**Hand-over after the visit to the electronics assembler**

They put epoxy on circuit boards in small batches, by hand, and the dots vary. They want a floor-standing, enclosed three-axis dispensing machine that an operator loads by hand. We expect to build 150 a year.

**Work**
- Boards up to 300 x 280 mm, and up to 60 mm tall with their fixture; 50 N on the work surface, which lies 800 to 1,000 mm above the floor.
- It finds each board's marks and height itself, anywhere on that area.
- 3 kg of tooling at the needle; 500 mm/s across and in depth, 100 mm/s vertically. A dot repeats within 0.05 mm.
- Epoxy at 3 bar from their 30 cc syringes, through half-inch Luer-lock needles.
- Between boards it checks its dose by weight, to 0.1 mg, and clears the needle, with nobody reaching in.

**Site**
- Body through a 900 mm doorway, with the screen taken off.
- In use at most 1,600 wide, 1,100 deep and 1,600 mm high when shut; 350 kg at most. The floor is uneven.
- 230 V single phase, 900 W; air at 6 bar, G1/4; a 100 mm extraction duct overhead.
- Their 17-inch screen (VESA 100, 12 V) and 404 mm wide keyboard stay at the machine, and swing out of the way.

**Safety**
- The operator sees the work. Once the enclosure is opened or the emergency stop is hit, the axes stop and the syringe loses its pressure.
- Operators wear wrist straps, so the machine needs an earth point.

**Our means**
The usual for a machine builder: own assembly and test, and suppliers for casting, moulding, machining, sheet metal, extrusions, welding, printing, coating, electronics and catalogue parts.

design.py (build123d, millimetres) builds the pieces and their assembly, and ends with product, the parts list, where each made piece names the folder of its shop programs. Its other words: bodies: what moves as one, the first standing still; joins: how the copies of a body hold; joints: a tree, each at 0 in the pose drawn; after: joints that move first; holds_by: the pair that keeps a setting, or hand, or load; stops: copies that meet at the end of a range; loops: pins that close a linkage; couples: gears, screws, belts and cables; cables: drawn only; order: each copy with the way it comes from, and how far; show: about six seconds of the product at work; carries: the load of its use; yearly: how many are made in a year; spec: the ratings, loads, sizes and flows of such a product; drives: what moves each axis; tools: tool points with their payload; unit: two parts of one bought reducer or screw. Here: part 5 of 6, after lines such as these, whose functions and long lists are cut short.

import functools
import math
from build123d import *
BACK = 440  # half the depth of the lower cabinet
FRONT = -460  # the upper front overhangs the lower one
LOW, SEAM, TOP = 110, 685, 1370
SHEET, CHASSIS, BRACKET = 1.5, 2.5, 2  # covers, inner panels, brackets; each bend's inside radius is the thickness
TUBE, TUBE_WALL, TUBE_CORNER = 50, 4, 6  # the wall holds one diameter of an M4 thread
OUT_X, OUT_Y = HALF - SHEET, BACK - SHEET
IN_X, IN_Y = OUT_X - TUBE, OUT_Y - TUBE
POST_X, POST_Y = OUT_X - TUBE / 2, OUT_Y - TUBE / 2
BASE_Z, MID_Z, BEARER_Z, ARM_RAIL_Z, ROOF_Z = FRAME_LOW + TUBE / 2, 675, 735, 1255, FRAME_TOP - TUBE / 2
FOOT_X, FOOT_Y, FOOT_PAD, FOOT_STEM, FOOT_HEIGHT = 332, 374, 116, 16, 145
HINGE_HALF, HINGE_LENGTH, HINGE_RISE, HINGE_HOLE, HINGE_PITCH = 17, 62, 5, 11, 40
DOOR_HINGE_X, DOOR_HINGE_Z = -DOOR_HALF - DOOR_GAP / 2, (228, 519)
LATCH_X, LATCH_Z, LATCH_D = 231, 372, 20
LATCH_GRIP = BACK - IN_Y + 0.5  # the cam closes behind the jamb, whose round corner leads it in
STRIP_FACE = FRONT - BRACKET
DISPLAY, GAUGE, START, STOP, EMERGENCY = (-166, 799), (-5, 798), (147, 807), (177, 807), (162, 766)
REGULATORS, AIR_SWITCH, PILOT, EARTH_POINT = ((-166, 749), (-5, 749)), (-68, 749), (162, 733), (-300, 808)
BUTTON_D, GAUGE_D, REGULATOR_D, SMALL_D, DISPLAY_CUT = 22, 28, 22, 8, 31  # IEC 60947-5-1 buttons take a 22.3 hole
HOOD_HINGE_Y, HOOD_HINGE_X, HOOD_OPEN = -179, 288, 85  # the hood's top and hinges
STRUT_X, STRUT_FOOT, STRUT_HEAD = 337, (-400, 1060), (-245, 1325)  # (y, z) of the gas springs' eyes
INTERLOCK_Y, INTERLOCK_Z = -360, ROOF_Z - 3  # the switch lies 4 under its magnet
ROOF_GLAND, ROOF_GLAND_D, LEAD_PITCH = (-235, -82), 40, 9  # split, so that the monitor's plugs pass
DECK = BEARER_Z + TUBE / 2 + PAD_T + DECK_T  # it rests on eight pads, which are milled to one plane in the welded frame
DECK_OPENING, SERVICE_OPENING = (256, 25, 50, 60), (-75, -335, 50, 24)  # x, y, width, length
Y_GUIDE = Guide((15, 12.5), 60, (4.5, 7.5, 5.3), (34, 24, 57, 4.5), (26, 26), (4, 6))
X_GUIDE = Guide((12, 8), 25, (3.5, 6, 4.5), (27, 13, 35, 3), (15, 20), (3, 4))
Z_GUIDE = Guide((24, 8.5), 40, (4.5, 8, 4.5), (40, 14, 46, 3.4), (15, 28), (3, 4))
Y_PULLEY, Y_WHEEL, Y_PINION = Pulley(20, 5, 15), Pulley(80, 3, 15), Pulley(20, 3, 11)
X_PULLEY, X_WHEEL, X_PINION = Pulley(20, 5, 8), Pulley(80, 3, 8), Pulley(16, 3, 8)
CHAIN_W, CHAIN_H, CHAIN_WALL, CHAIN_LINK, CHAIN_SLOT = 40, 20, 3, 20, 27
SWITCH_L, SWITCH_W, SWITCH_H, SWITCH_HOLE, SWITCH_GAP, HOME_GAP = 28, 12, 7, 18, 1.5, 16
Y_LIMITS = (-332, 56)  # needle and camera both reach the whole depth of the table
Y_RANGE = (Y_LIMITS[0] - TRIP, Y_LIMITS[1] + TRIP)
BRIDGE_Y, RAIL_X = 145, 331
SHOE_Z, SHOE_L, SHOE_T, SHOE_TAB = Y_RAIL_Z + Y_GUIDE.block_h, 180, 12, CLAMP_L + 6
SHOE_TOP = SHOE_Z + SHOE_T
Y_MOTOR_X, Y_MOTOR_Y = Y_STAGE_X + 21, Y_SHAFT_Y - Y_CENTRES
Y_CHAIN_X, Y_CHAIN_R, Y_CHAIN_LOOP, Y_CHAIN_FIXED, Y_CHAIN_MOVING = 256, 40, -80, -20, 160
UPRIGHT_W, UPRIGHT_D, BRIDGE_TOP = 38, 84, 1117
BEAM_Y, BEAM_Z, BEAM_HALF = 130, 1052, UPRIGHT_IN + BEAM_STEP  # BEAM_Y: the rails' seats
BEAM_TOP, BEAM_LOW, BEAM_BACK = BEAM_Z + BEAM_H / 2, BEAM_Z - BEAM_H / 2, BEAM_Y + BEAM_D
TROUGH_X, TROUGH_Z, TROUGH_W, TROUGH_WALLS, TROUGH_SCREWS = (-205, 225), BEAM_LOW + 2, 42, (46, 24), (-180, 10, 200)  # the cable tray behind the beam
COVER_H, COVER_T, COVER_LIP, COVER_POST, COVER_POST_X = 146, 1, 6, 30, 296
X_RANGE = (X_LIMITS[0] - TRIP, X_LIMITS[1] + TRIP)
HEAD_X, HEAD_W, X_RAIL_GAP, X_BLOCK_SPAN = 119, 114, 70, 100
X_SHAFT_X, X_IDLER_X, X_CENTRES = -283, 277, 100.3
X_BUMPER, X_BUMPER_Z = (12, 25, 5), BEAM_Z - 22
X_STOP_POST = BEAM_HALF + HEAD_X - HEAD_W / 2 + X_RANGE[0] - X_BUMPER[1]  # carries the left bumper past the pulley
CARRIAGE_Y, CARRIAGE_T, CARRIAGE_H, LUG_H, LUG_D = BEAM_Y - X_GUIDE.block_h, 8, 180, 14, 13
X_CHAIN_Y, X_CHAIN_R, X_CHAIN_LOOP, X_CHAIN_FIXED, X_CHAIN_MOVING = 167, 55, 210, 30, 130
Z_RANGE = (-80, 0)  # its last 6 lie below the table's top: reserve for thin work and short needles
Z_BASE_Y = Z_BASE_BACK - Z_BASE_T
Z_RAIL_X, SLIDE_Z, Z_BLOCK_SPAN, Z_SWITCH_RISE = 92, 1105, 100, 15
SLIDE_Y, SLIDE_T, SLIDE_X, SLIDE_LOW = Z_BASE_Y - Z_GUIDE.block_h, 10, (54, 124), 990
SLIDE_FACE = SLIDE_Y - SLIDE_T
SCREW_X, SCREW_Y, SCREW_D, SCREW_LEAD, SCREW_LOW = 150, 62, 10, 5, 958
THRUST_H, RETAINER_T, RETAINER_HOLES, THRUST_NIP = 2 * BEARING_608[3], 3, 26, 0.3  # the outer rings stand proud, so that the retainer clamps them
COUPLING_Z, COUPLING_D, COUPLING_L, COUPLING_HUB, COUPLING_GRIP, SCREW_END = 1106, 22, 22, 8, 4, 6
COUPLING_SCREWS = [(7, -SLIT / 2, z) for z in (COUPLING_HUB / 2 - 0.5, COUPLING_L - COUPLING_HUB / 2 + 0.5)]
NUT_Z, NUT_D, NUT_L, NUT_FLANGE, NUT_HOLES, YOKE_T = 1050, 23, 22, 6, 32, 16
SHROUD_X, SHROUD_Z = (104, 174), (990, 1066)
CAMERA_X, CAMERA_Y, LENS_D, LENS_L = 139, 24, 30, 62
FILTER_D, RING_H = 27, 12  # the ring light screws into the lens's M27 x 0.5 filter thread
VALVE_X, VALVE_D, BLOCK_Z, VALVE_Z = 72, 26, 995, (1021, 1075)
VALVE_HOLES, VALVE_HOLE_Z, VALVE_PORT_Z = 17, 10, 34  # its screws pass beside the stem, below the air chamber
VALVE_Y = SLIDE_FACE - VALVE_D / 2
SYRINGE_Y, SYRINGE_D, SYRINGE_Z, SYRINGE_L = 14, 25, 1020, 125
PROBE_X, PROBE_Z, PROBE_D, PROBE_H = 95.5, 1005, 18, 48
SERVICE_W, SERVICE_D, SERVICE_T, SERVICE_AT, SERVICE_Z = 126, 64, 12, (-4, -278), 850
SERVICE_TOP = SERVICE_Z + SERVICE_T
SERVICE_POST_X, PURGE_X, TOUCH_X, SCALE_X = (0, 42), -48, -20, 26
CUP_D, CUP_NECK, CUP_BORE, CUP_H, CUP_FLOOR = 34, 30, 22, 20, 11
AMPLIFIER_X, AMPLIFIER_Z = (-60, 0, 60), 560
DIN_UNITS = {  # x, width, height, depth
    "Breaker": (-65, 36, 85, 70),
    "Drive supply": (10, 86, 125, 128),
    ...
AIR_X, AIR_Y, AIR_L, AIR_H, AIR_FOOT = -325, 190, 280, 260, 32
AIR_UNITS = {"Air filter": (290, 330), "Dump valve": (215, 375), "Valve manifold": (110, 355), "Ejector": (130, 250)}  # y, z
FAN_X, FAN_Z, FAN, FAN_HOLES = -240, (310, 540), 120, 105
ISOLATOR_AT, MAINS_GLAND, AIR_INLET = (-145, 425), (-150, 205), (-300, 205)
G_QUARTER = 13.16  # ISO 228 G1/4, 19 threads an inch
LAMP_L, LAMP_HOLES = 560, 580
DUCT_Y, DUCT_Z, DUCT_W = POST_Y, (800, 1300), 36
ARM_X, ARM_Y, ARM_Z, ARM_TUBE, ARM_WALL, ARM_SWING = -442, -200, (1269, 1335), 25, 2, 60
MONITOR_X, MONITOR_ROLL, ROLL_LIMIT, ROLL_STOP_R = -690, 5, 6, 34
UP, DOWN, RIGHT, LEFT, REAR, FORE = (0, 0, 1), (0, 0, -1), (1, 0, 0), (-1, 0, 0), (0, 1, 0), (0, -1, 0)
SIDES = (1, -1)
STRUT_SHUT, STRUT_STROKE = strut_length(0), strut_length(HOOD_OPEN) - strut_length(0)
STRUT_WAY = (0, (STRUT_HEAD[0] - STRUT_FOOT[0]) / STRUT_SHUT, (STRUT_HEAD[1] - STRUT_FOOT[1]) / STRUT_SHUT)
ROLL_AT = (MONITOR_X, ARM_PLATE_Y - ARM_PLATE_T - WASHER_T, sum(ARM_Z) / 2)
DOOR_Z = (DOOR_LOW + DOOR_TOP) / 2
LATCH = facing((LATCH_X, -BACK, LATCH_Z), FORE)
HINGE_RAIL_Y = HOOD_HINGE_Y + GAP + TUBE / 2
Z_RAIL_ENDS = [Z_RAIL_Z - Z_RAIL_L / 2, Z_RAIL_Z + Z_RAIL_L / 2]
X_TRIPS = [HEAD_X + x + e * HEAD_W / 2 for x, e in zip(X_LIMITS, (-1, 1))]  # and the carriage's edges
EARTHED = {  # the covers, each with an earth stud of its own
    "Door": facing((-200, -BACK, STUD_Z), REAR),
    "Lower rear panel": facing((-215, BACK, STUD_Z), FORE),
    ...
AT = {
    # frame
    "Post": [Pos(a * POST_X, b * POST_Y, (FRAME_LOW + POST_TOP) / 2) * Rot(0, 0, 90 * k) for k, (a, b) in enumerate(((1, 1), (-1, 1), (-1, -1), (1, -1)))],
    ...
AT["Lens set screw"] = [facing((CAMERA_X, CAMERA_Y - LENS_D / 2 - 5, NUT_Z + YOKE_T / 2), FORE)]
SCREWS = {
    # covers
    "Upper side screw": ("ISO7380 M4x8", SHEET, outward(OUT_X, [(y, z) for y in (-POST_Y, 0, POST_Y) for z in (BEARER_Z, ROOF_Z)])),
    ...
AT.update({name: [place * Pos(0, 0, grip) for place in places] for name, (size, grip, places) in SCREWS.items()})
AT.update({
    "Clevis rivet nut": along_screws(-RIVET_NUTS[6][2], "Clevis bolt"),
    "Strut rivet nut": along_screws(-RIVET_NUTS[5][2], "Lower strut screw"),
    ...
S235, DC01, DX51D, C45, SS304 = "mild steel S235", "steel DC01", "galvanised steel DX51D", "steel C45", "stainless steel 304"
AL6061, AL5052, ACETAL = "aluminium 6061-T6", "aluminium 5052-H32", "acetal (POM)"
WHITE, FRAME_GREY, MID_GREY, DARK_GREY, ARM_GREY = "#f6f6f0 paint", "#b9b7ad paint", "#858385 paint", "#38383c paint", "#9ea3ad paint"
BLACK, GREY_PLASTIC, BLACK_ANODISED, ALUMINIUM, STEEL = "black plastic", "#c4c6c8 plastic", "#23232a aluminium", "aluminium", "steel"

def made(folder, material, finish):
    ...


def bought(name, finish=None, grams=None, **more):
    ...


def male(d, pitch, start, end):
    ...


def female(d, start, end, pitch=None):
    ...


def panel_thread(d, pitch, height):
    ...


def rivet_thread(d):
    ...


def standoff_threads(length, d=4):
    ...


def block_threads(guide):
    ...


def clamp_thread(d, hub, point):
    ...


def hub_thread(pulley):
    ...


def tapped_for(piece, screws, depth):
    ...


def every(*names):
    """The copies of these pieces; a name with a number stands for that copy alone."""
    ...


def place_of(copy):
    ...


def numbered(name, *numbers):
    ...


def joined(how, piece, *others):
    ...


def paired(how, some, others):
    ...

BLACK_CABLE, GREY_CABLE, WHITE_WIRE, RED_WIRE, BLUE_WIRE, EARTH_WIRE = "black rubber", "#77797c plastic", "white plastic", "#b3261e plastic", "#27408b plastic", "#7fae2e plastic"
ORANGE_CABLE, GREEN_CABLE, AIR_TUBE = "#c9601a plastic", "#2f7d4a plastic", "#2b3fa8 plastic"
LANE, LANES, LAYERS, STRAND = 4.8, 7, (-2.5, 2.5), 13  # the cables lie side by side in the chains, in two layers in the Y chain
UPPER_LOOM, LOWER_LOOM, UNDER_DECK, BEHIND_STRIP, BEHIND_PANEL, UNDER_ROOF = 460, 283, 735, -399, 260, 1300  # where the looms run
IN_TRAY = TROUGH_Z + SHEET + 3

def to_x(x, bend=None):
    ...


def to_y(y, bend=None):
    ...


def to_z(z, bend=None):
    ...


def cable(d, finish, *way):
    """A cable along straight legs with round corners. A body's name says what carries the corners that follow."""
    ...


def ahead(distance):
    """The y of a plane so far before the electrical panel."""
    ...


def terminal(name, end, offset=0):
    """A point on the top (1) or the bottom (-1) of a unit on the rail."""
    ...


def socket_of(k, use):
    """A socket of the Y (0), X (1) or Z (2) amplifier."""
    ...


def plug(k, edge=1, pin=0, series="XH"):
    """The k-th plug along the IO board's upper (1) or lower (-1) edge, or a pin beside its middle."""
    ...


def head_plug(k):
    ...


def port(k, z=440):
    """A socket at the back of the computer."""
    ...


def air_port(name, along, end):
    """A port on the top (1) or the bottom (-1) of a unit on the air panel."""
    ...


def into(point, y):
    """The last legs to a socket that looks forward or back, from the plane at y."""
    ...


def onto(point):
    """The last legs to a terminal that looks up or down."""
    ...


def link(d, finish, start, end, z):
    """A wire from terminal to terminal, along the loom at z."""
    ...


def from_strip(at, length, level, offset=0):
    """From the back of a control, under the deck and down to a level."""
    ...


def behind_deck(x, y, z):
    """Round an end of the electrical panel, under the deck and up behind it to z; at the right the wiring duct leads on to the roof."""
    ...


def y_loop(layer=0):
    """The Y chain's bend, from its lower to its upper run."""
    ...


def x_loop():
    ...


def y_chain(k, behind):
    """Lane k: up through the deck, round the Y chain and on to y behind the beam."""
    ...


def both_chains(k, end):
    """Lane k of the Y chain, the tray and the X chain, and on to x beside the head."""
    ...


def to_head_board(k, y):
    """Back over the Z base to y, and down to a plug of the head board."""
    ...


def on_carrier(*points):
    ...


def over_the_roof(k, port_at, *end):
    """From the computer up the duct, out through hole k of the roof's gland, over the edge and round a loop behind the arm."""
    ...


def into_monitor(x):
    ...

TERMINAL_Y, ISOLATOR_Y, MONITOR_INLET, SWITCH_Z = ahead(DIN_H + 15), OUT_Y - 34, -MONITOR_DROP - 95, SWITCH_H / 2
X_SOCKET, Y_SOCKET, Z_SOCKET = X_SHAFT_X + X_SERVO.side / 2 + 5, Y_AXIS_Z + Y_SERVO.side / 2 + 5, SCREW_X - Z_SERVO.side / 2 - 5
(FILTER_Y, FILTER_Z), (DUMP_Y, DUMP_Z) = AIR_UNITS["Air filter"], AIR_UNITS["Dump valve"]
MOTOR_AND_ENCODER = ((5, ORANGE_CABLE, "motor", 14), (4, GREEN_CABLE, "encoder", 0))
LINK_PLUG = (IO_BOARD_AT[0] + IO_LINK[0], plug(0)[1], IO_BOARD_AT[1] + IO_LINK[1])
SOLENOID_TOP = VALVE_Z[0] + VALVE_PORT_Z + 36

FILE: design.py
MOTOR_LINES = [
    *[cable(d, finish, socket_of(0, use), to_y(30 - lane / 2), *behind_deck(Y_MOTOR_X + 74 + lane, 405, 900), to_y(Y_MOTOR_Y), to_z(Y_SOCKET)) for d, finish, use, lane in MOTOR_AND_ENCODER],
    *[cable(d, finish, socket_of(1, use), to_y(-20 - lane), *y_chain(7 + k, 196 + 6 * k), to_z(IN_TRAY + 5), to_x(TROUGH_X[0] - 29), to_z(BEAM_Z - X_CENTRES - lane / 4), to_y(BEAM_BACK - 76 + lane), to_x(X_SOCKET))
      for k, (d, finish, use, lane) in enumerate(MOTOR_AND_ENCODER)],
    *[cable(d, finish, socket_of(2, use), to_y(-20 - lane), *both_chains(k, 104 - 6 * k), to_y(SCREW_Y + 3 - 6 * k), to_x(Z_SOCKET)) for k, (d, finish, use, lane) in enumerate(MOTOR_AND_ENCODER)],
    *[cable(4, GREY_CABLE, port(k), to_y(40), to_z(AMPLIFIER_Z + 100 + 5 * k), *into(socket_of(k, "command"), 5)) for k in range(3)],
]
SENSOR_LINES = [
    cable(8, GREY_CABLE, port(3, 400), to_y(40), to_z(UPPER_LOOM + 12), to_x(LINK_PLUG[0]), to_z(LINK_PLUG[2]), LINK_PLUG),
    cable(4, GREY_CABLE, port(4), to_y(70), *y_chain(9, 200), to_x(RAIL_X + UPRIGHT_W / 2 + 7), to_y(BRIDGE_Y), to_z(SHOE_TOP)),
    cable(4, GREY_CABLE, port(3), to_y(75), *both_chains(6, 92), to_z(1250), to_x(HEAD_X + HEAD_W / 2 + 8), to_y(90), to_z(BEAM_LOW - 35), to_y(BEAM_Y + 5), to_x(HEAD_X + 32), to_z(BEAM_LOW - 9), to_x(HEAD_X + 18)),
    *[cable(2.5, BLACK_CABLE, plug(0), to_y(ahead(41 + 3 * k)), *y_chain(10 + k, 208 + 3 * k), to_z(IN_TRAY + 7), to_x(place.position.X), to_z(BEAM_LOW - SWITCH_Z), to_y(place.position.Y + SWITCH_L))
      for k, place in enumerate(AT["X switch"][:2])],
    cable(2.5, BLACK_CABLE, plug(0), to_y(ahead(47)), *y_chain(12, 205), to_z(930), (X_TRIPS[1], None, 970), to_z(BEAM_LOW - SWITCH_Z), to_y(AT["X switch"][2].position.Y + SWITCH_L)),
    *[cable(2.5, BLACK_CABLE, plug(1), to_y(ahead(34 + 3 * k)), to_z(645), *behind_deck(3 * k - 335, 400, DECK + 30), to_y(366 - 3 * k), to_x(3 * k - 393), to_z(DECK + 2),
            to_y(place.position.Y), to_z(place.position.Z + SWITCH_Z), to_x(place.position.X - SWITCH_L)) for k, place in enumerate(AT["Y switch"])],
    cable(3, BLACK_CABLE, (TOUCH_X, SERVICE_AT[1] - 8, SERVICE_TOP + 10), to_y(SERVICE_OPENING[1]), to_x(SERVICE_OPENING[0] + 12), to_z(700), *into(plug(2), ahead(51))),
    cable(4, GREY_CABLE, (SCALE_X + 15, SERVICE_AT[1] - 20, SERVICE_TOP + 10), to_y(SERVICE_OPENING[1] - 6), to_x(SERVICE_OPENING[0]), to_z(670), *into(port(2, 400), 50)),
]
HEAD_LINES = [
    cable(5, GREY_CABLE, plug(3, pin=-1), to_y(ahead(56)), *both_chains(2, 85), to_z(head_plug(0)[2]), to_x(head_plug(0)[0]), head_plug(0)),
    cable(4, BLACK_CABLE, port(5), to_y(80), *both_chains(3, 88), to_y(105), (110, 70, 1262, 25), "slide", (CAMERA_X, CAMERA_Y, 1262, 25), to_z(NUT_Z + YOKE_T + 40)),
    cable(2.5, BLACK_CABLE, "slide", (PROBE_X - 2, SLIDE_FACE - 12, PROBE_Z + PROBE_H / 2), to_z(1245), *to_head_board(1, 135)),
    cable(2.5, BLACK_CABLE, "slide", (CAMERA_X - 16, CAMERA_Y + 16, SHROUD_Z[0] + 8), (113, 50, None), to_z(1045), to_x(PROBE_X + 1), to_z(1250), *to_head_board(2, 131)),
    cable(2.5, BLACK_CABLE, "carriage", (Z_RAIL_X + 15, Z_BASE_Y - Z_SWITCH_RISE - SWITCH_Z, Z_RAIL_ENDS[1] + SWITCH_GAP + SWITCH_L), to_z(1214), to_x(88), *to_head_board(3, 127)),
    cable(2.5, BLACK_CABLE, "slide", (VALVE_X - 21, VALVE_Y, SOLENOID_TOP), to_z(1240), *to_head_board(4, 139)),
]

CONTROL_LINES = [
    cable(4, BLUE_WIRE, terminal("Control supply", 1), to_z(UPPER_LOOM), *into(plug(1, -1), ahead(56))),
    *[cable(4, BLUE_WIRE, terminal("Control supply", 1, 6 * k - 18), to_z(UPPER_LOOM + 5 * k), *into(socket_of(k, "logic"), ahead(142 - 5 * k))) for k in range(3)],
    cable(4, GREY_CABLE, *from_strip(START, 42, 605, -6), to_x(terminal("Safety relay", -1, -6)[0] + 30), to_y(ahead(166)), to_z(LOWER_LOOM + 6), *onto(terminal("Safety relay", -1, -6))),
    link(3, BLUE_WIRE, terminal("Control supply", 1, 12), terminal("Safety relay", 1, -8), UPPER_LOOM - 12),
    link(4, BLUE_WIRE, terminal("Safety relay", 1, -3), terminal("Contactor", 1, 14), UPPER_LOOM - 20),  # the coil, and the mirror contact's return
    *[cable(4, GREY_CABLE, terminal("Safety relay", 1, 2), to_z(UPPER_LOOM + 4 * k), *into(socket_of(k, "torque off"), ahead(178 + 5 * k))) for k in range(3)],
    cable(3, BLUE_WIRE, terminal("Safety relay", 1, 8), to_z(UPPER_LOOM), (plug(2, -1)[0], ahead(51), None), to_z(plug(2, -1)[2]), plug(2, -1)),
    cable(4, GREY_CABLE, terminal("Safety relay", -1), to_z(LOWER_LOOM + 12), to_y(ahead(156)), to_z(615), (EMERGENCY[0], -300, None), to_z(EMERGENCY[1]), to_y(STRIP_FACE + 48)),
    cable(4, GREY_CABLE, terminal("Safety relay", -1, 6), to_z(LOWER_LOOM + 18), to_y(ahead(60)), *behind_deck(330, DUCT_Y - 8, UNDER_ROOF + 13), to_y(360), to_x(POST_X), to_y(INTERLOCK_Y), to_x(IN_X - 7), to_z(INTERLOCK_Z - 11)),
    *[cable(4, GREY_CABLE, *from_strip(at, length, 645 + 5 * k), *into(plug(number, pin=pin, series="PH"), ahead(71 - 5 * k)))  # two and three cores
      for k, (at, length, number, pin) in enumerate(((DISPLAY, 28, 5, -2), (START, 42, 4, -2), (STOP, 42, 4, 2), (PILOT, 20, 5, 2)))],
    cable(4, WHITE_WIRE, plug(6), to_y(ahead(41)), *behind_deck(335, DUCT_Y, UNDER_ROOF + 13), to_y(HINGE_RAIL_Y + TUBE / 2 + 15), to_x(LAMP_L / 2 - 20), to_z(ROOF_Z - 14)),
    *[cable(2, finish, plug(3, -1, 4 * k - 2 + s), to_y(ahead(41)), to_z(UPPER_LOOM + 10 + s + 4 * k), to_x(FAN_X + s), to_y(OUT_Y - 50), to_z(z - FAN / 2 - 30), to_y(OUT_Y - 12), to_z(z - FAN / 2))
      for k, z in enumerate(FAN_Z) for s, finish in zip(SIDES, (BLACK_CABLE, RED_WIRE))],
    *[cable(3, GREY_CABLE, plug(4 + k, -1), to_y(ahead(51)), to_z(UPPER_LOOM + 15), to_y(40), to_x(AIR_X + 70), to_y(AIR_UNITS[name][0]), to_z(AIR_UNITS[name][1] + rise), to_x(AIR_X + depth))
      for k, (name, rise, depth) in enumerate((("Dump valve", -40, 32), ("Valve manifold", 40, 46), ("Ejector", 0, 30)))],
    cable(6, BLACK_CABLE, *over_the_roof(-1, port(6), *into_monitor(92))),  # video
    cable(5, BLACK_CABLE, *over_the_roof(1, port(6, 400), *into_monitor(108))),  # 12 V
    cable(4, BLACK_CABLE, *over_the_roof(0, port(5, 400), *on_carrier((130, 12, -190), (55, 12, -285), (62, -10, -330), (102, -10, -315), (90, -10, -249), (90, -41, -249)))),  # the keyboard's USB
]
AIR_LINES = [
    cable(8, AIR_TUBE, (AIR_INLET[0], BACK - 22, AIR_INLET[1]), to_y(370), to_z(FILTER_Z), to_y(FILTER_Y + 20)),
    cable(6, AIR_TUBE, (AIR_X + 20, FILTER_Y - 20, FILTER_Z), to_y(251), to_z(DUMP_Z), to_y(DUMP_Y + 17)),
    cable(6, AIR_TUBE, *from_strip(AIR_SWITCH, 24, 600), *onto(air_port("Dump valve", 0, 1))),
    *[cable(4, AIR_TUBE, (AIR_SWITCH[0], STRIP_FACE + 24, AIR_SWITCH[1]), to_y(BEHIND_STRIP), to_x(x + s * 8), to_y(STRIP_FACE + 44)) for s, (x, _) in zip(SIDES, REGULATORS)],
    *[cable(4, AIR_TUBE, (x + offset, STRIP_FACE + length, z), to_y(BEHIND_STRIP), to_z(at[1] + 8), to_y(STRIP_FACE + 44))
      for (x, z), length, offset, at in ((DISPLAY, 28, -8, REGULATORS[0]), (GAUGE, 34, 0, REGULATORS[1]))],
    *[cable(4, AIR_TUBE, *from_strip((x, z - 8), 44, 590 - 6 * k), *onto(air_port("Valve manifold", 20 * k - 30, 1))) for k, (x, z) in enumerate(REGULATORS)],
    link(4, AIR_TUBE, air_port("Valve manifold", 10, -1), air_port("Ejector", 20, 1), 300),
    cable(4, AIR_TUBE, (PURGE_X, SERVICE_AT[1], SERVICE_Z - 14), to_z(812), to_x(SERVICE_OPENING[0] - 12), to_y(SERVICE_OPENING[1]), to_z(520), to_x(-290), to_z(290), *onto(air_port("Ejector", -20, 1))),
    cable(4, AIR_TUBE, air_port("Valve manifold", 10, 1), to_z(560), to_y(-40), *both_chains(4, VALVE_X), to_y(110), (None, 80, 1255, 25), "slide", to_y(SYRINGE_Y, 25), to_z(SYRINGE_Z + SYRINGE_L + 26)),
    cable(4, AIR_TUBE, air_port("Valve manifold", 30, 1), to_z(555), to_y(-46), *both_chains(5, 60), to_y(110), (50, 85, 1245, 20), "slide", (VALVE_X - 29, VALVE_Y, 1245, 20), to_z(SOLENOID_TOP)),  # always under pressure
]
CHAINS = [
    *[cable(STRAND, BLACK, (Y_CHAIN_X + k * STRAND, Y_CHAIN_FIXED - CHAIN_LINK, DECK + CHAIN_H / 2), *y_loop(), to_y(Y_CHAIN_MOVING - CHAIN_LINK)) for k in (-1, 0, 1)],
    *[cable(STRAND, BLACK, "bridge", (X_CHAIN_FIXED + CHAIN_LINK, X_CHAIN_Y + k * STRAND, BEAM_TOP + CHAIN_H / 2), *x_loop(), to_x(X_CHAIN_MOVING + CHAIN_LINK)) for k in (-1, 0, 1)],
]

product = {
    "name": "Enclosed three-axis batch dispenser",
    "yearly": 150,
    "pieces": {
        # frame
        "Post": made("post", S235, FRAME_GREY),
        "Base side rail": made("base_side_rail", S235, FRAME_GREY),
        "Deck side rail": made("deck_side_rail", S235, FRAME_GREY),
        "Roof side rail": made("roof_side_rail", S235, FRAME_GREY),
        "Arm rail": made("arm_rail", S235, FRAME_GREY),
        "Base cross rail": made("base_cross_rail", S235, FRAME_GREY),
        "Mid cross rail": made("mid_cross_rail", S235, FRAME_GREY),
        "Deck bearer": made("deck_bearer", S235, FRAME_GREY),
        "Roof cross rail": made("roof_cross_rail", S235, FRAME_GREY),
        "Jamb": made("jamb", S235, FRAME_GREY),
        "Foot plate": made("foot_plate", S235, FRAME_GREY),
        "Deck pad": made("deck_pad", S235, FRAME_GREY),
        "Levelling foot": bought("levelling foot 116, M16 stem, cast iron on rubber", "#5b4f4a paint", 1300, threads=[male(16, 2, 58, FOOT_HEIGHT)]),
        "Foot nut": bought("ISO4032 M16"),
        "Clevis rivet nut": bought("flat-head rivet nut M6, steel", STEEL, 4, threads=rivet_thread(6)),
        "Strut rivet nut": bought("flat-head rivet nut M5, steel", STEEL, 2, threads=rivet_thread(5)),
        # covers
        "Right upper side": made("right_upper_side", DC01, WHITE),
        "Left upper side": made("left_upper_side", DC01, WHITE),
        "Right lower side": made("right_lower_side", DC01, WHITE),
        "Left lower side": made("left_lower_side", DC01, WHITE),
        "Roof": made("roof", DC01, WHITE),
        "Exhaust collar": made("exhaust_collar", S235, WHITE),
        "Upper rear panel": made("upper_rear_panel", DC01, MID_GREY),
        "Lower rear panel": made("lower_rear_panel", DC01, MID_GREY),
        "Header": made("header", DC01, WHITE),
        "Sill": made("sill", DC01, WHITE),
        "Door": made("door", DC01, WHITE),
        "Corner standoff": bought("hexagon standoff M4 x 20, male and female", STEEL, 6, threads=standoff_threads(-OUT_Y - FRONT - SHEET)),
        "Door hinge base": bought("die-cast hinge 34 x 62", BLACK, 35),
        "Door hinge leaf": bought("die-cast hinge 34 x 62", BLACK, 30),
        "Door hinge nut": bought("ISO4032 M4"),
        "Latch housing": bought("quarter-turn latch with lock and detent", BLACK, 110, threads=[male(LATCH_D, 1.5, 0, -20)]),
        "Latch handle": bought("quarter-turn latch with lock and detent", BLACK, 120, threads=[female(4, (0, 0, -LATCH_GRIP - 2.8), (0, 0, 10 - LATCH_GRIP))]),
        "Latch key": bought("quarter-turn latch with lock and detent", BLACK, 10),
        "Latch nut": bought("panel nut M20 x 1.5", STEEL, 12, threads=[panel_thread(LATCH_D, 1.5, 5)]),
        "Latch cam": bought("latch cam 45, square 8", STEEL, 22),
        # console
        "Fascia": made("fascia", DC01, DARK_GREY),
        "Apron": made("apron", DC01, MID_GREY),
        "Control strip": made("control_strip", AL5052, "#6f7c8c paint"),
        "Apron nut": bought("CLINCH M4"),
        "Strip stud": bought("STUD M4x12", "#6f7c8c paint"),
        "Strip nut": bought("ISO4032 M4"),
        "Start button": bought("push button 22 mm, green, two open contacts, 24 V 2 A", "#1f5a40 plastic", 30, threads=[male(BUTTON_D, 1, 0, -14)]),
        "Stop button": bought("push button 22 mm, black, normally closed, 24 V 2 A", BLACK, 30, threads=[male(BUTTON_D, 1, 0, -14)]),
        "Emergency stop": bought("emergency stop 22 mm, latching, two closed contacts, 24 V 2 A", "#d0281e plastic", 50, threads=[male(BUTTON_D, 1, 0, -14)]),
        "Emergency collar": bought("yellow legend ring 46 for a 22 mm button", "#f2c630 plastic", 3),
        "Button nut": bought("panel nut M22 x 1", BLACK, 3, threads=[panel_thread(BUTTON_D, 1, 5)]),
        "Pressure display": bought("digital pressure switch with display, 0 to 7 bar, 24 V 1 W, snap-in", "#b4b8a8 plastic", 45),
        "Pressure gauge": bought("panel pressure gauge 34, 0 to 7 bar", "white plastic", 45, threads=[male(GAUGE_D, 1, 0, -22)]),
        "Gauge nut": bought("panel nut M28 x 1", BLACK, 4, threads=[panel_thread(GAUGE_D, 1, 5)]),
        "Regulator": bought("precision air regulator, 0 to 7 bar, panel mount", BLACK, 140, threads=[male(REGULATOR_D, 1, 0, 9)]),
        "Regulator nut": bought("panel nut M22 x 1", BLACK, 3, threads=[panel_thread(REGULATOR_D, 1, 5)]),
        "Air switch": bought("toggle air valve, panel mount", STEEL, 20, threads=[male(SMALL_D, 0.75, 0, -24)]),
        "Pilot lamp": bought("LED pilot lamp 8 mm, 24 V 0.3 W", "white plastic", 5, threads=[male(SMALL_D, 0.75, 0, -20)]),
        "Earth point": bought("ESD bonding point with 4 mm socket", "white plastic", 15, threads=[male(SMALL_D, 0.75, 0, -16)]),
        "Small panel nut": bought("ISO4035 M8x0.75"),
        # hood
        "Hood": made("hood", DC01, WHITE),
        "Pane": made("pane", "PC", "clear"),
        "Pane retainer": made("pane_retainer", DC01, WHITE),
        "Hood pull": made("hood_pull", AL6061, BLACK_ANODISED),
        "Right hood rib": made("right_hood_rib", S235, WHITE),
        "Left hood rib": made("left_hood_rib", S235, WHITE),
        "Upper strut bush": made("strut_bush", "brass C360", "brass"),
        "Lower strut bush": made("strut_bush", "brass C360", "brass"),
        "Pane stud": bought("STUD M4x15", WHITE),
        "Rib spacer": bought("thick washer 4.3 x 12 x 2", STEEL, 2),
        "Rib nut": bought("ISO4032 M4"),
        "Pane nut": bought("ISO4032 M4"),
        "Hood hinge base": bought("die-cast hinge 34 x 62", BLACK, 35),
        "Hood hinge leaf": bought("die-cast hinge 34 x 62", BLACK, 30),
        "Hood hinge nut": bought("ISO4032 M4"),
        "Strut nut": bought("CLINCH M5"),
        "Strut tube": bought("gas spring 8/18 with end damping, 150 N, made to length", "#9a9a94 paint", 120),
        "Strut rod": bought("gas spring 8/18 with end damping, 150 N, made to length", STEEL, 90),
        "Hood switch": bought("coded magnetic safety switch, two channels, on within 8 mm, 24 V", BLACK, 30),
        "Hood magnet": bought("coded magnet for a safety switch", BLACK, 20, threads=tapped_for("Hood magnet", "Hood magnet screw", 9)),
        # Y axis
        "Deck": made("deck", AL6061, ALUMINIUM),
        "Riser": made("riser", AL6061, ALUMINIUM),
        "Y stop": made("y_stop", AL6061, ALUMINIUM),
        "Shaft housing": made("shaft_housing", AL6061, ALUMINIUM),
        "Y tensioner": made("y_tensioner", AL6061, ALUMINIUM),
        "Y motor bracket": made("y_motor_bracket", AL6061, ALUMINIUM),
        "Cross shaft": made("cross_shaft", C45, "blackened steel"),
        "Idler pin": made("idler_pin", C45, "blackened steel"),
        "Riser dowel": bought("ISO2338 6x20"),
        "Y rail": bought("linear guide, 15 mm profile rail", STEEL, 760),
        "Y block": bought("linear guide, 15 mm profile rail", STEEL, 150, threads=block_threads(Y_GUIDE)),
        "Y bumper": bought("urethane bumper 15 x 15, Shore 90 A, M6 stud", "black rubber", 8, threads=[male(6, 1, 0, -10)]),
        "Y switch": bought("inductive proximity switch, 4 mm on any metal, 24 V 10 mA", BLACK, 6),
        "Y switch spacer": bought("spacer 3.2 x 8 x 10, aluminium", ALUMINIUM, 1),
        "Slot washer": bought("ISO7089 M6"),
        "Y scale": bought("steel tape scale, 5 micron, self-adhesive", "brass", 8),
        "Y read head": bought("optical read head, RS-422 with index, 5 V 0.1 A", BLACK, 25),
        "Y motor": bought("brushless servo motor 48 V 200 W, 0.64 N m, with 4000-count encoder", BLACK_ANODISED, 720),
        "Y rotor": bought("brushless servo motor 48 V 200 W, 0.64 N m, with 4000-count encoder", STEEL, 180),
        "Y pinion": bought("timing pulley HTD 3M, 20 teeth, clamp hub, bore 11", ALUMINIUM, 18, threads=hub_thread(Y_PINION)),
        "Y wheel": bought("timing pulley HTD 3M, 80 teeth, clamp hub, bore 15", ALUMINIUM, 175, threads=hub_thread(Y_WHEEL)),
        "Y pulley": bought("timing pulley HTD 5M, 20 teeth, clamp hub, bore 15", ALUMINIUM, 34, threads=hub_thread(Y_PULLEY)),
        "Idler": bought("toothed idler HTD 5M, 20 teeth, flanged, bored for a 608 bearing", ALUMINIUM, 14),
        "Y stage belt": bought("timing belt 360-3M-9", "black rubber", 8),
        "Y belt": bought("open-ended timing belt 5M-10, 301 teeth, polyurethane with steel cord", "black rubber", 60),
        "Y bearing inner": bought("BEARING 6001"),
        "Y bearing outer": bought("BEARING 6001"),
        "Idler bearing inner": bought("BEARING 608"),
        "Idler bearing outer": bought("BEARING 608"),
        "Y chain end": bought("end link of a cable chain 40 x 20, R40, polyamide", BLACK, 6),
        # bridge
        "Bridge shoe": made("bridge_shoe", AL6061, ALUMINIUM),
        "Belt clamp": made("belt_clamp", AL6061, ALUMINIUM),
        "Right upright": made("right_upright", AL6061, ALUMINIUM),
        "Left upright": made("left_upright", AL6061, ALUMINIUM),
        "Beam": made("beam", "aluminium 6063-T6", ALUMINIUM),
        "Beam cover": made("beam_cover", SS304, "stainless steel"),
        "Y chain bracket": made("y_chain_bracket", AL5052, BLACK_ANODISED),
        "Cable tray": made("cable_tray", AL5052, BLACK_ANODISED),
        "Beam dowel": bought("ISO2338 6x16"),
        "Shoe dowel": bought("ISO2338 6x16"),
        "Cover standoff": bought("hexagon standoff M4 x 30, male and female", STEEL, 9, threads=standoff_threads(COVER_POST)),
        # X axis
        "X drive plate": made("x_drive_plate", AL6061, BLACK_ANODISED),
        "Bearing cartridge": made("bearing_cartridge", AL6061, ALUMINIUM),
        "Countershaft": made("countershaft", C45, "blackened steel"),
        "X tensioner": made("x_tensioner", AL6061, ALUMINIUM),
        "Carriage": made("carriage", AL6061, BLACK_ANODISED),
        "Belt grip": made("belt_grip", AL6061, ALUMINIUM),
        "X rail": bought("linear guide, 12 mm miniature rail", STEEL, 340),
        "X block": bought("linear guide, 12 mm miniature rail", STEEL, 34, threads=block_threads(X_GUIDE)),
        "X tensioner washer": bought("ISO7089 M5"),
        "X motor nut": bought("ISO4032 M4"),
        "X bumper": bought("urethane bumper 12 x 25, Shore 90 A, M5 stud", "black rubber", 6, threads=[male(5, 0.8, 0, -8)]),
        "X stop post": bought("hexagon standoff M5 x 35, male and female", STEEL, 14, threads=standoff_threads(X_STOP_POST, X_BUMPER[2])),
        "X switch": bought("inductive proximity switch, 4 mm on any metal, 24 V 10 mA", BLACK, 6),
        "X scale": bought("steel tape scale, 5 micron, self-adhesive", "brass", 8),
        "X read head": bought("optical read head, side-looking, RS-422 with index, 5 V 0.1 A", BLACK, 25, threads=tapped_for("X read head", "X head screw", 7)),
        "X motor": bought("brushless servo motor 48 V 100 W, 0.32 N m, with 4000-count encoder", BLACK_ANODISED, 370),
        "X rotor": bought("brushless servo motor 48 V 100 W, 0.32 N m, with 4000-count encoder", STEEL, 80),
        "X pinion": bought("timing pulley HTD 3M, 16 teeth, clamp hub, bore 8", ALUMINIUM, 14, threads=hub_thread(X_PINION)),
        "X wheel": bought("timing pulley HTD 3M, 80 teeth, clamp hub, bore 8", ALUMINIUM, 175, threads=hub_thread(X_WHEEL)),
        "X pulley": bought("timing pulley HTD 5M, 20 teeth, clamp hub, bore 8", ALUMINIUM, 34, threads=hub_thread(X_PULLEY)),
        "X stage belt": bought("timing belt 354-3M-9", "black rubber", 8),
        "X belt": bought("open-ended timing belt 5M-10, 244 teeth, polyurethane with steel cord", "black rubber", 48),
        "X bearing inner": bought("BEARING 608"),
        "X bearing outer": bought("BEARING 608"),
        "X chain end": bought("end link of a cable chain 40 x 20, R55, polyamide", BLACK, 6),
        # Z axis
        "Z base": made("z_base", AL6061, BLACK_ANODISED),
        "Z housing": made("z_housing", AL6061, BLACK_ANODISED),
        "Slide": made("slide", AL6061, BLACK_ANODISED),
        "Nut yoke": made("nut_yoke", AL6061, BLACK_ANODISED),
        "Bearing retainer": made("bearing_retainer", SS304, "stainless steel"),
        "Z base dowel": bought("ISO2338 6x16"),
        "Z rail": bought("linear guide, 24 mm wide miniature rail", STEEL, 270),
        "Z block": bought("linear guide, 24 mm wide miniature rail", STEEL, 71, threads=block_threads(Z_GUIDE)),
        "Z bumper": bought("urethane bumper 12 x 12, Shore 90 A, M5 stud", "black rubber", 4, threads=[male(5, 0.8, 0, -8)]),
        "Z switch": bought("inductive proximity switch, 4 mm on any metal, 24 V 10 mA", BLACK, 6),
        "Z switch spacer": bought("spacer 3.2 x 8 x 15, aluminium", ALUMINIUM, 2),
        "Z bearing inner": bought("angular-contact ball bearing 708, 8 x 22 x 7", STEEL, 4),
        "Z bearing outer": bought("angular-contact ball bearing 708, 8 x 22 x 7", STEEL, 8),
        "Ball screw": bought("ball screw 10 x 5, ground", STEEL, 85, threads=[male(8, 1, THRUST_H, THRUST_H + 9)]),
        "Ball nut": bought("ball screw 10 x 5, ground", STEEL, 80),
        "Bearing locknut": bought("bearing locknut M8 x 1", "blackened steel", 5, threads=[panel_thread(8, 1, 8)]),
        "Coupling": bought("beam coupling 22 x 22 with clamp hubs, bores 6 and 8", ALUMINIUM, 18, threads=[clamp_thread(3, COUPLING_D, point) for point in COUPLING_SCREWS]),
        "Z motor": bought("brushless servo motor 48 V 50 W, 0.16 N m, with encoder and 24 V power-off brake", BLACK_ANODISED, 440),
        "Z rotor": bought("brushless servo motor 48 V 50 W, 0.16 N m, with encoder and 24 V power-off brake", STEEL, 60),
        "Lens set screw": bought("ISO4026 M4x5"),
        # head
        "Head cover": made("head_cover", AL5052, WHITE),
        "Camera shroud": made("camera_shroud", SS304, "stainless steel"),
        "X chain bracket": made("x_chain_bracket", AL5052, BLACK_ANODISED),
        "Syringe holder": made("syringe_holder", AL6061, ALUMINIUM),
        "Head board": {"folder": "head_board", "material": "FR4"},
        "Head standoff": bought("STANDOFF M3x8"),
        "Camera": bought("machine-vision camera with C-mount lens, 12 V 2 W", BLACK_ANODISED, 130, threads=[female(FILTER_D, (0, 0, -LENS_L), (0, 0, 4 - LENS_L), 0.5)]),
        "Ring light": bought("LED ring light 46, 24 V 2 W", BLACK_ANODISED, 35, threads=[male(FILTER_D, 0.5, RING_H, RING_H + 3)]),
        "Height probe": bought("tactile height probe with solenoid and slotted tab, 24 V 3 W", ALUMINIUM, 70),
        "Valve cylinder": bought("needle dispensing valve, air operated, 7 bar", BLACK_ANODISED, 90, threads=[female(8, *[(0, 0, VALVE_Z[1] - VALVE_Z[0] - z) for z in (0, 8)], 0.5), female(5, *[(x - VALVE_D / 2, 0, VALVE_PORT_Z) for x in (0, 6)])]),
        "Valve micrometer": bought("needle dispensing valve, air operated, 7 bar", STEEL, 45, threads=[male(8, 0.5, 0, -7)]),
        "Valve block": bought("needle dispensing valve, air operated, 7 bar", "stainless steel", 160),
        "Valve solenoid": bought("fast solenoid valve 3/2 with M5 banjo outlet, 24 V 2 W", BLACK, 35, threads=[male(5, 0.8, 0, -5)]),
        "Needle": bought("Luer-lock dispensing needle, 20 gauge, 1/2 inch", "stainless steel", 1),
        "Syringe": bought("syringe 30 cc with air adapter, filled", "#4a2a22 plastic", 60),
        "Thumb screw": bought("knurled thumb screw M4 x 9, nylon tip", STEEL, 4, threads=[male(4, 0.7, 0, 9)]),
        # table and service station
        "Table": made("table", AL6061, BLACK_ANODISED),
        "Table post": made("table_post", AL6061, BLACK_ANODISED),
        "Service plate": made("service_plate", AL6061, ALUMINIUM),
        "Service post": made("service_post", AL6061, ALUMINIUM),
        "Purge cup": made("purge_cup", ACETAL, "#c9c8bb plastic"),
        "Purge lid": made("purge_lid", ACETAL, "#c9c8bb plastic"),
        "Scale shield": made("scale_shield", AL6061, ALUMINIUM),
        "Purge boot": bought("purge boot, silicone", "black rubber", 1, material="silicone"),
        "Purge liner": bought("disposable purge cup 20 x 14, polypropylene", "white plastic", 1),
        "Lid seal": bought("ORING 26x2"),
        "Vacuum fitting": bought("push-in bulkhead fitting 4, long M5 thread with sealant", STEEL, 6, threads=[male(5, 0.8, 0, -SERVICE_T - CUP_FLOOR + 0.5)]),
        "Needle sensor": bought("tactile needle sensor, 24 V 10 mA", "stainless steel", 40, threads=[male(8, 1.25, 0, -10)]),
        "Weigh scale": bought("weigh cell 0.1 mg with cup, RS-232, 12 V 2 W", "stainless steel", 250),
        # electrics and air
        "Floor pan": made("floor_pan", DX51D, "zinc steel"),
        "Electrical panel": made("electrical_panel", DX51D, "zinc steel"),
        "Air panel": made("air_panel", DX51D, "zinc steel"),
        "IO board": {"folder": "io_board", "material": "FR4"},
        "IO standoff": bought("STANDOFF M3x10"),
        "Amplifier": bought("servo amplifier 48 V, 6 A rated, 18 A peak, with two-channel safe torque off", "#30343c paint", 550),
        "DIN rail": bought("top-hat rail 35 x 7.5, EN 60715", "zinc steel", 140),
        "Breaker": bought("circuit breaker with 30 mA residual-current trip, two poles, 230 V C10, clip-on", GREY_PLASTIC, 240),
        "Drive supply": bought("power supply 230 V to 48 V 10 A 480 W, with inrush limiter, clip-on", ALUMINIUM, 1500),
        "Control supply": bought("power supply 230 V to 24 V 5 A 120 W, clip-on", ALUMINIUM, 600),
        "Contactor": bought("contactor, two poles 230 V 12 A, mirror contact, coil 24 V, clip-on", GREY_PLASTIC, 330),
        "Safety relay": bought("safety relay, two channels, monitored reset, instant and delayed contacts, 24 V 2 W, clip-on", "#f2c630 plastic", 200),
        "Terminal row": bought("row of terminal blocks 4 mm2, clip-on", GREY_PLASTIC, 180),
        "Mains filter": bought("mains filter 230 V 10 A", STEEL, 260),
        "Earth bar": bought("earth bar, ten terminals", "brass", 85),
        "Earth stud": bought("STUD M4x10"),
        "Earth lug": bought("ring terminal M4 on a toothed washer", "brass", 0.6),
        "Earth nut": bought("ISO4032 M4"),
        "Panel nut": bought("CLINCH M4"),
        "Floor nut": bought("CLINCH M4"),
        "Air panel nut": bought("CLINCH M4"),
        "Y chain nut": bought("CLINCH M4"),
        "X chain nut": bought("CLINCH M4"),
        "Computer": bought("industrial computer 230 V 250 W with motion and vision cards", "#c8c6bc paint", 9500),
        "Air filter": bought("air filter regulator G1/4 with gauge, 10 bar", GREY_PLASTIC, 320),
        "Dump valve": bought("solenoid dump valve 3/2, 24 V 2 W", ALUMINIUM, 220),
        "Valve manifold": bought("manifold with two solenoid valves 24 V 1 W and a low-air switch", ALUMINIUM, 330),
        "Ejector": bought("vacuum ejector with vacuum switch, 24 V", BLACK, 90),
        "Fan": bought("fan 120 x 25, 24 V 3 W", BLACK, 170, threads=tapped_for("Fan", "Fan screw", 25)),
        "Fan filter": bought("fan guard with filter, 120", BLACK, 45),
        "Isolator": bought("lockable mains isolator 230 V 16 A", GREY_PLASTIC, 120, threads=tapped_for("Isolator", "Isolator screw", 9)),
        "Isolator handle": bought("handle for a mains isolator", "#d0281e plastic", 40),
        "Gland": bought("GLAND M16", BLACK),
        "Roof gland": bought("split cable gland M40 x 1.5, insert for three cables of 4 to 6", BLACK, 30, threads=[male(ROOF_GLAND_D, 1.5, 0, -9)]),
        "Roof gland nut": bought("split panel nut M40 x 1.5", BLACK, 6, threads=[panel_thread(ROOF_GLAND_D, 1.5, 6)]),
        "Air inlet": bought("bulkhead air fitting M16 x 1.5, G1/4 port to 8 mm tube", "brass", 35, threads=[male(16, 1.5, 0, -22), female(G_QUARTER, (0, 0, 14), (0, 0, 4), 1.337)]),
        "Gland nut": bought("panel nut M16 x 1.5", STEEL, 6, threads=[panel_thread(16, 1.5, 5)]),
        "Work lamp": bought("LED batten lamp 24 V 8 W", "white plastic", 260),
        "Wiring duct": bought("wiring duct 36 x 30, PVC", BLACK, 130),
        # monitor arm
        "Arm clevis": made("arm_clevis", S235, ARM_GREY),
        "Arm sleeve": made("arm_sleeve", S235, ARM_GREY),
        "Arm tube": made("arm_tube", S235, ARM_GREY),
        "Arm plate": made("arm_plate", S235, ARM_GREY),
        "Monitor carrier": made("monitor_carrier", S235, DARK_GREY),
        "Keyboard tray": made("keyboard_tray", S235, DARK_GREY),
        "Arm washer": bought("NYLON M10"),
        "Arm spring": bought("disc spring 23 x 10.2 x 1.25, EN 16983", "blackened steel", 3),
        "Arm nut": bought("ISO7040 M10"),
        "Arm stop pin": bought("hardened dowel pin 10 x 45, ISO 8734", STEEL, 28),
        "Friction disc": bought("friction washer 10.5 x 54 x 2, fibre", BLACK, 6),
        "Roll washer": bought("NYLON M10"),
        "Spring seat": bought("ISO7089 M10"),
        "Roll spring": bought("disc spring 23 x 10.2 x 1.25, EN 16983", "blackened steel", 3),
        "Roll nut": bought("ISO7040 M10"),
        "Monitor": bought("LCD monitor 17 inch, 12 V 30 W, VESA 100", "#221f20 plastic", 3200, threads=tapped_for("Monitor", "Monitor screw", 9)),
        "Keyboard": bought("USB keyboard with touchpad", "#3a3838 plastic", 550),
        # screws
        **{name: bought(size, "blackened steel" if size.startswith("ISO10642") else None) for name, (size, _, _) in SCREWS.items()},
    },
    "bodies": {
        "frame": [],
        "bridge": every(
            "Y block", "Bridge shoe", "Shoe dowel", "Shoe screw", "Belt clamp-1", "Belt clamp-2", "Y clamp screw", "Right upright", "Left upright", "Upright bolt",
            "Y read head", "Y head screw", "Y chain bracket", "Y chain nut", "Y bracket screw", "Y chain moving screw", "Beam", "Beam dowel", "Beam bolt", "Cable tray", "Tray screw", "Beam cover", "Cover standoff", "Cover screw",
            "X rail", "X rail screw", "X bumper", "X stop post", "X switch", "X switch screw", "X scale", "X drive plate", "Drive plate screw", "Bearing cartridge", "X bearing outer",
            "X motor", "X motor screw", "X stage belt", "X belt", "X motor nut", "X tensioner", "X tensioner washer", "X tensioner screw", "X jack screw", "Idler pin-3", "Idler bearing inner-3", "X idler screw",
            "Y chain end-2", "X chain end-1", "X chain fixed screw"),
        "carriage": every(
            "X block", "Carriage", "Carriage screw", "Belt grip", "Grip screw", "Belt clamp-3", "X clamp screw", "X read head", "X head screw",
            "Z base", "Z base dowel", "Z base screw", "Z rail", "Z rail screw", "Z bumper", "Z switch", "Z switch spacer", "Z switch screw", "Z housing", "Z housing screw", "Z bearing outer",
            "Bearing retainer", "Retainer screw", "Z motor", "Z motor screw", "Head cover", "Head cover screw",
            "X chain bracket", "X chain nut", "X bracket screw", "X chain end-2", "X chain moving screw", "Head standoff", "Head board", "Head board screw"),
        "slide": every(
            "Z block", "Slide", "Slide screw", "Nut yoke", "Yoke screw", "Ball nut", "Ball nut screw", "Syringe holder", "Holder screw", "Thumb screw", "Syringe",
            "Valve cylinder", "Valve micrometer", "Valve block", "Valve solenoid", "Valve screw", "Needle", "Height probe", "Probe screw", "Camera", "Ring light", "Lens set screw",
            "Camera shroud", "Shroud screw"),
        "y shaft": every("Cross shaft", "Y wheel", "Y pulley", "Y hub screw", "Y bearing inner"),
        "y rotor": every("Y rotor", "Y pinion", "Pinion screw-1"),
        "right idler": every("Idler-1", "Idler bearing outer-1"),
        "left idler": every("Idler-2", "Idler bearing outer-2"),
        "x shaft": every("Countershaft", "X wheel", "X pulley", "X hub screw", "X bearing inner"),
        "x rotor": every("X rotor", "X pinion", "Pinion screw-2"),
        "x idler": every("Idler-3", "Idler bearing outer-3"),
        "z screw": every("Ball screw", "Z bearing inner", "Bearing locknut", "Coupling", "Coupling screw", "Z rotor"),
        "hood": every(
            "Hood", "Pane", "Pane retainer", "Pane stud", "Pane nut", "Pane screw", "Hood pull", "Pull screw", "Hood hinge leaf", "Hood leaf screw", "Hood hinge nut",
            "Right hood rib", "Left hood rib", "Rib spacer", "Rib screw", "Rib nut", "Strut nut", "Upper strut bush", "Upper strut screw", "Hood magnet", "Hood magnet screw",
            "Earth stud-5", "Earth lug-5", "Earth nut-5"),
        **{f"{side} strut {part}": [f"Strut {part}-{k}"] for k, side in ((1, "right"), (2, "left")) for part in ("rod", "tube")},
        "door": every("Door", "Door hinge leaf", "Door leaf screw", "Door hinge nut", "Latch housing", "Latch nut", "Earth stud-1", "Earth lug-1", "Earth nut-1"),
        "latch": every("Latch handle", "Latch key", "Latch cam", "Cam screw"),
        "arm": every("Arm sleeve", "Arm tube", "Arm plate", "Arm stop pin", "Roll stop screw"),
        "monitor": every("Monitor carrier", "Keyboard tray", "Monitor", "Monitor screw", "Keyboard", "Friction disc", "Roll bolt", "Roll washer", "Spring seat", "Roll spring", "Roll nut"),
    },
    "joins": [
        # MIG welds of the frame
        *[[f"{rail}-{k}", post, "weld"] for rail in ("Base side rail", "Deck side rail", "Roof side rail") for k, posts in ((1, (1, 4)), (2, (2, 3))) for post in numbered("Post", *posts)],
        *[[f"{rail}-{k}", post, "weld"] for rail in ("Base cross rail", "Mid cross rail") for k, posts in ((1, (1, 2)), (2, (3, 4))) for post in numbered("Post", *posts)],
        *joined("weld", "Arm rail-1", "Post-2", "Post-3"), *joined("weld", "Roof cross rail-1", "Post-1", "Post-2"), *joined("weld", "Roof cross rail-2", "Roof side rail"),
        *joined("weld", "Deck bearer-1", "Deck side rail"), *joined("weld", "Deck bearer-2", "Deck side rail"),
        *joined("weld", "Base cross rail-2", "Jamb"), *joined("weld", "Mid cross rail-2", "Jamb"),
        *paired("weld", every("Foot plate"), numbered("Base side rail", 1, 2, 2, 1)), *paired("weld", every("Foot plate"), numbered("Base cross rail", 1, 1, 2, 2)),
        *paired("weld", every("Deck pad"), numbered("Deck bearer", 2, 1, 2, 1) + numbered("Deck side rail", 2, 2, 1, 1)),
        # rivet nuts, set in the frame's walls
        *paired("crimp", every("Clevis rivet nut"), 2 * ["Arm rail-1", "Roof side rail-2"]), *paired("crimp", every("Strut rivet nut"), numbered("Post", 4, 3)),
        # TIG welds of collar, arm and tray
        *joined("weld", "Roof-1", "Exhaust collar"),
        *joined("weld", "Arm sleeve-1", "Arm tube"), *joined("weld", "Arm plate-1", "Arm tube"), *joined("weld", "Monitor carrier-1", "Keyboard tray"),
        # clinched hardware, dowels, and the outer rings that stand between opposed shoulders
        *joined("press", "Electrical panel-1", "Panel nut"), *joined("press", "Floor pan-1", "Floor nut"), *joined("press", "Air panel-1", "Air panel nut"),
        *joined("press", "Y chain bracket-1", "Y chain nut"), *joined("press", "X chain bracket-1", "X chain nut"), *paired("press", every("Earth stud"), every(*EARTHED)),
        *joined("press", "Apron-1", "Apron nut"), *joined("press", "Control strip-1", "Strip stud"), *joined("press", "Hood-1", "Pane stud"),
        *paired("press", every("Strut nut"), every("Right hood rib", "Left hood rib")), *joined("press", "Electrical panel-1", "IO standoff"), *joined("press", "X chain bracket-1", "Head standoff"),
        *joined("press", "Deck-1", "Riser dowel"), *joined("press", "Beam-1", "Beam dowel"), *paired("press", every("Shoe dowel"), 2 * ["Right upright-1"] + 2 * ["Left upright-1"]), *joined("press", "Carriage-1", "Z base dowel"),
        *paired("press", every("Y bearing outer"), every("Shaft housing")), *joined("press", "Bearing cartridge-1", "X bearing outer"),
        # clamp hubs; those of the two Y pulleys are tightened last, with the bridge square
        *joined("clamp", "Cross shaft-1", "Y wheel", "Y pulley"), *joined("clamp", "Countershaft-1", "X wheel", "X pulley"),
        *paired("clamp", every("Y pinion", "X pinion"), every("Y rotor", "X rotor")), *joined("clamp", "Coupling-1", "Ball screw", "Z rotor"),
        # retaining compound: the rings that turn under load, and the stop pin
        *joined("glue", "Cross shaft-1", "Y bearing inner"), *joined("glue", "Countershaft-1", "X bearing inner"), *paired("glue", every("Idler bearing outer"), every("Idler")),
        *joined("glue", "Arm tube-2", "Arm stop pin"),
        # Needle and syringe are Luer locks, a cone in a threaded collar, and the purge lid is held by its O-ring
        *joined("press", "Valve block-1", "Needle", "Syringe"), *joined("press", "Purge lid-1", "Purge boot"), *joined("rests", "Purge cup-1", "Purge lid", "Purge liner"),
        *joined("rests", "Weigh scale-1", "Scale shield"),
        # tapes, clips, keyboard
        *joined("glue", "Riser-1", "Y scale"), *joined("glue", "Beam-1", "X scale"),
        *joined("snap", "DIN rail-1", *DIN_UNITS), *joined("snap", "Control strip-1", "Pressure display"), *joined("rests", "Keyboard tray-1", "Keyboard"),
    ],

    "joints": [
        {"name": "y", "type": "slide", "on": "frame", "moves": "bridge", "at": [RAIL_X, BRIDGE_Y, SHOE_Z], "axis": REAR, "range": Y_RANGE},
        {"name": "x", "type": "slide", "on": "bridge", "moves": "carriage", "at": [HEAD_X, CARRIAGE_Y, BEAM_Z], "axis": RIGHT, "range": X_RANGE},
        {"name": "z", "type": "slide", "on": "carriage", "moves": "slide", "at": [Z_RAIL_X, SLIDE_Y, SLIDE_Z], "axis": UP, "range": Z_RANGE, "after": {"y": Y_LIMITS[1]}},  # its whole stroke is free behind the table
        *[{"name": body, "type": "hinge", "on": on, "moves": body, "at": place_of(copy).position, "axis": axis} for body, on, copy, axis in (
            ("y shaft", "frame", "Cross shaft-1", RIGHT), ("y rotor", "frame", "Y rotor-1", RIGHT), ("right idler", "frame", "Idler-1", RIGHT), ("left idler", "frame", "Idler-2", RIGHT),
            ("x shaft", "bridge", "Countershaft-1", REAR), ("x rotor", "bridge", "X rotor-1", REAR), ("x idler", "bridge", "Idler-3", REAR), ("z screw", "carriage", "Ball screw-1", UP))],
        {"name": "hood", "type": "hinge", "on": "frame", "moves": "hood", "at": [0, HOOD_HINGE_Y, TOP + HINGE_RISE], "axis": LEFT, "range": [0, HOOD_OPEN], "holds_by": ["Strut tube-1", "Strut rod-1"]},
        *[joint for s, side in zip(SIDES, ("right", "left")) for joint in (
            {"name": f"{side} strut eye", "type": "hinge", "on": "frame", "moves": f"{side} strut rod", "at": [s * STRUT_X, *STRUT_FOOT], "axis": RIGHT},
            {"name": f"{side} strut", "type": "slide", "on": f"{side} strut rod", "moves": f"{side} strut tube", "at": [s * STRUT_X, *STRUT_HEAD], "axis": STRUT_WAY, "range": [0, STRUT_STROKE]})],
        {"name": "latch", "type": "hinge", "on": "door", "moves": "latch", "at": LATCH.position, "axis": FORE, "range": [0, 90], "holds_by": ["Latch housing-1", "Latch handle-1"]},  # by its own detent
        {"name": "door", "type": "hinge", "on": "frame", "moves": "door", "at": [DOOR_HINGE_X, -BACK - HINGE_RISE, DOOR_Z], "axis": DOWN, "range": [0, 180], "after": {"latch": 90}},
        {"name": "arm", "type": "hinge", "on": "frame", "moves": "arm", "at": [ARM_X, ARM_Y, ARM_Z[0]], "axis": DOWN, "range": [0, ARM_SWING], "holds_by": ["Arm washer-1", "Arm sleeve-1"]},
        {"name": "monitor", "type": "hinge", "on": "arm", "moves": "monitor", "at": ROLL_AT, "axis": REAR, "range": [MONITOR_ROLL - ROLL_LIMIT, MONITOR_ROLL + ROLL_LIMIT], "holds_by": ["Friction disc-1", "Arm plate-1"]},
    ],
    "stops": [
        {"joint": "y", "at": Y_RANGE[0], "between": ["Bridge shoe-1", "Y bumper-1"]},
        {"joint": "y", "at": Y_RANGE[1], "between": ["Bridge shoe-1", "Y bumper-2"]},
        {"joint": "x", "at": X_RANGE[0], "between": ["Carriage-1", "X bumper-1"]},
        {"joint": "x", "at": X_RANGE[1], "between": ["Carriage-1", "X bumper-2"]},
        {"joint": "z", "at": Z_RANGE[0], "between": ["Z block-1", "Z bumper-1"]},
        {"joint": "z", "at": Z_RANGE[1], "between": ["Z block-2", "Z bumper-2"]},
        {"joint": "hood", "at": 0, "between": ["Hood-1", "Roof side rail-1"]},
        {"joint": "hood", "at": HOOD_OPEN, "between": ["Strut tube-1", "Strut rod-1"]},
        {"joint": "door", "at": 0, "between": ["Door-1", "Header-1"]},
        {"joint": "door", "at": 180, "between": ["Door hinge leaf-1", "Door hinge base-1"]},
        *[{"joint": "arm", "at": at, "between": ["Arm stop pin-1", "Arm clevis-1"]} for at in (0, ARM_SWING)],
        *[{"joint": "monitor", "at": MONITOR_ROLL + s * ROLL_LIMIT, "between": ["Monitor carrier-1", "Roll stop screw-1"]} for s in SIDES],
    ],
    "loops": [{"between": [f"{side} strut tube", "hood"], "at": [s * STRUT_X, *STRUT_HEAD], "axis": RIGHT} for s, side in zip(SIDES, ("right", "left"))],
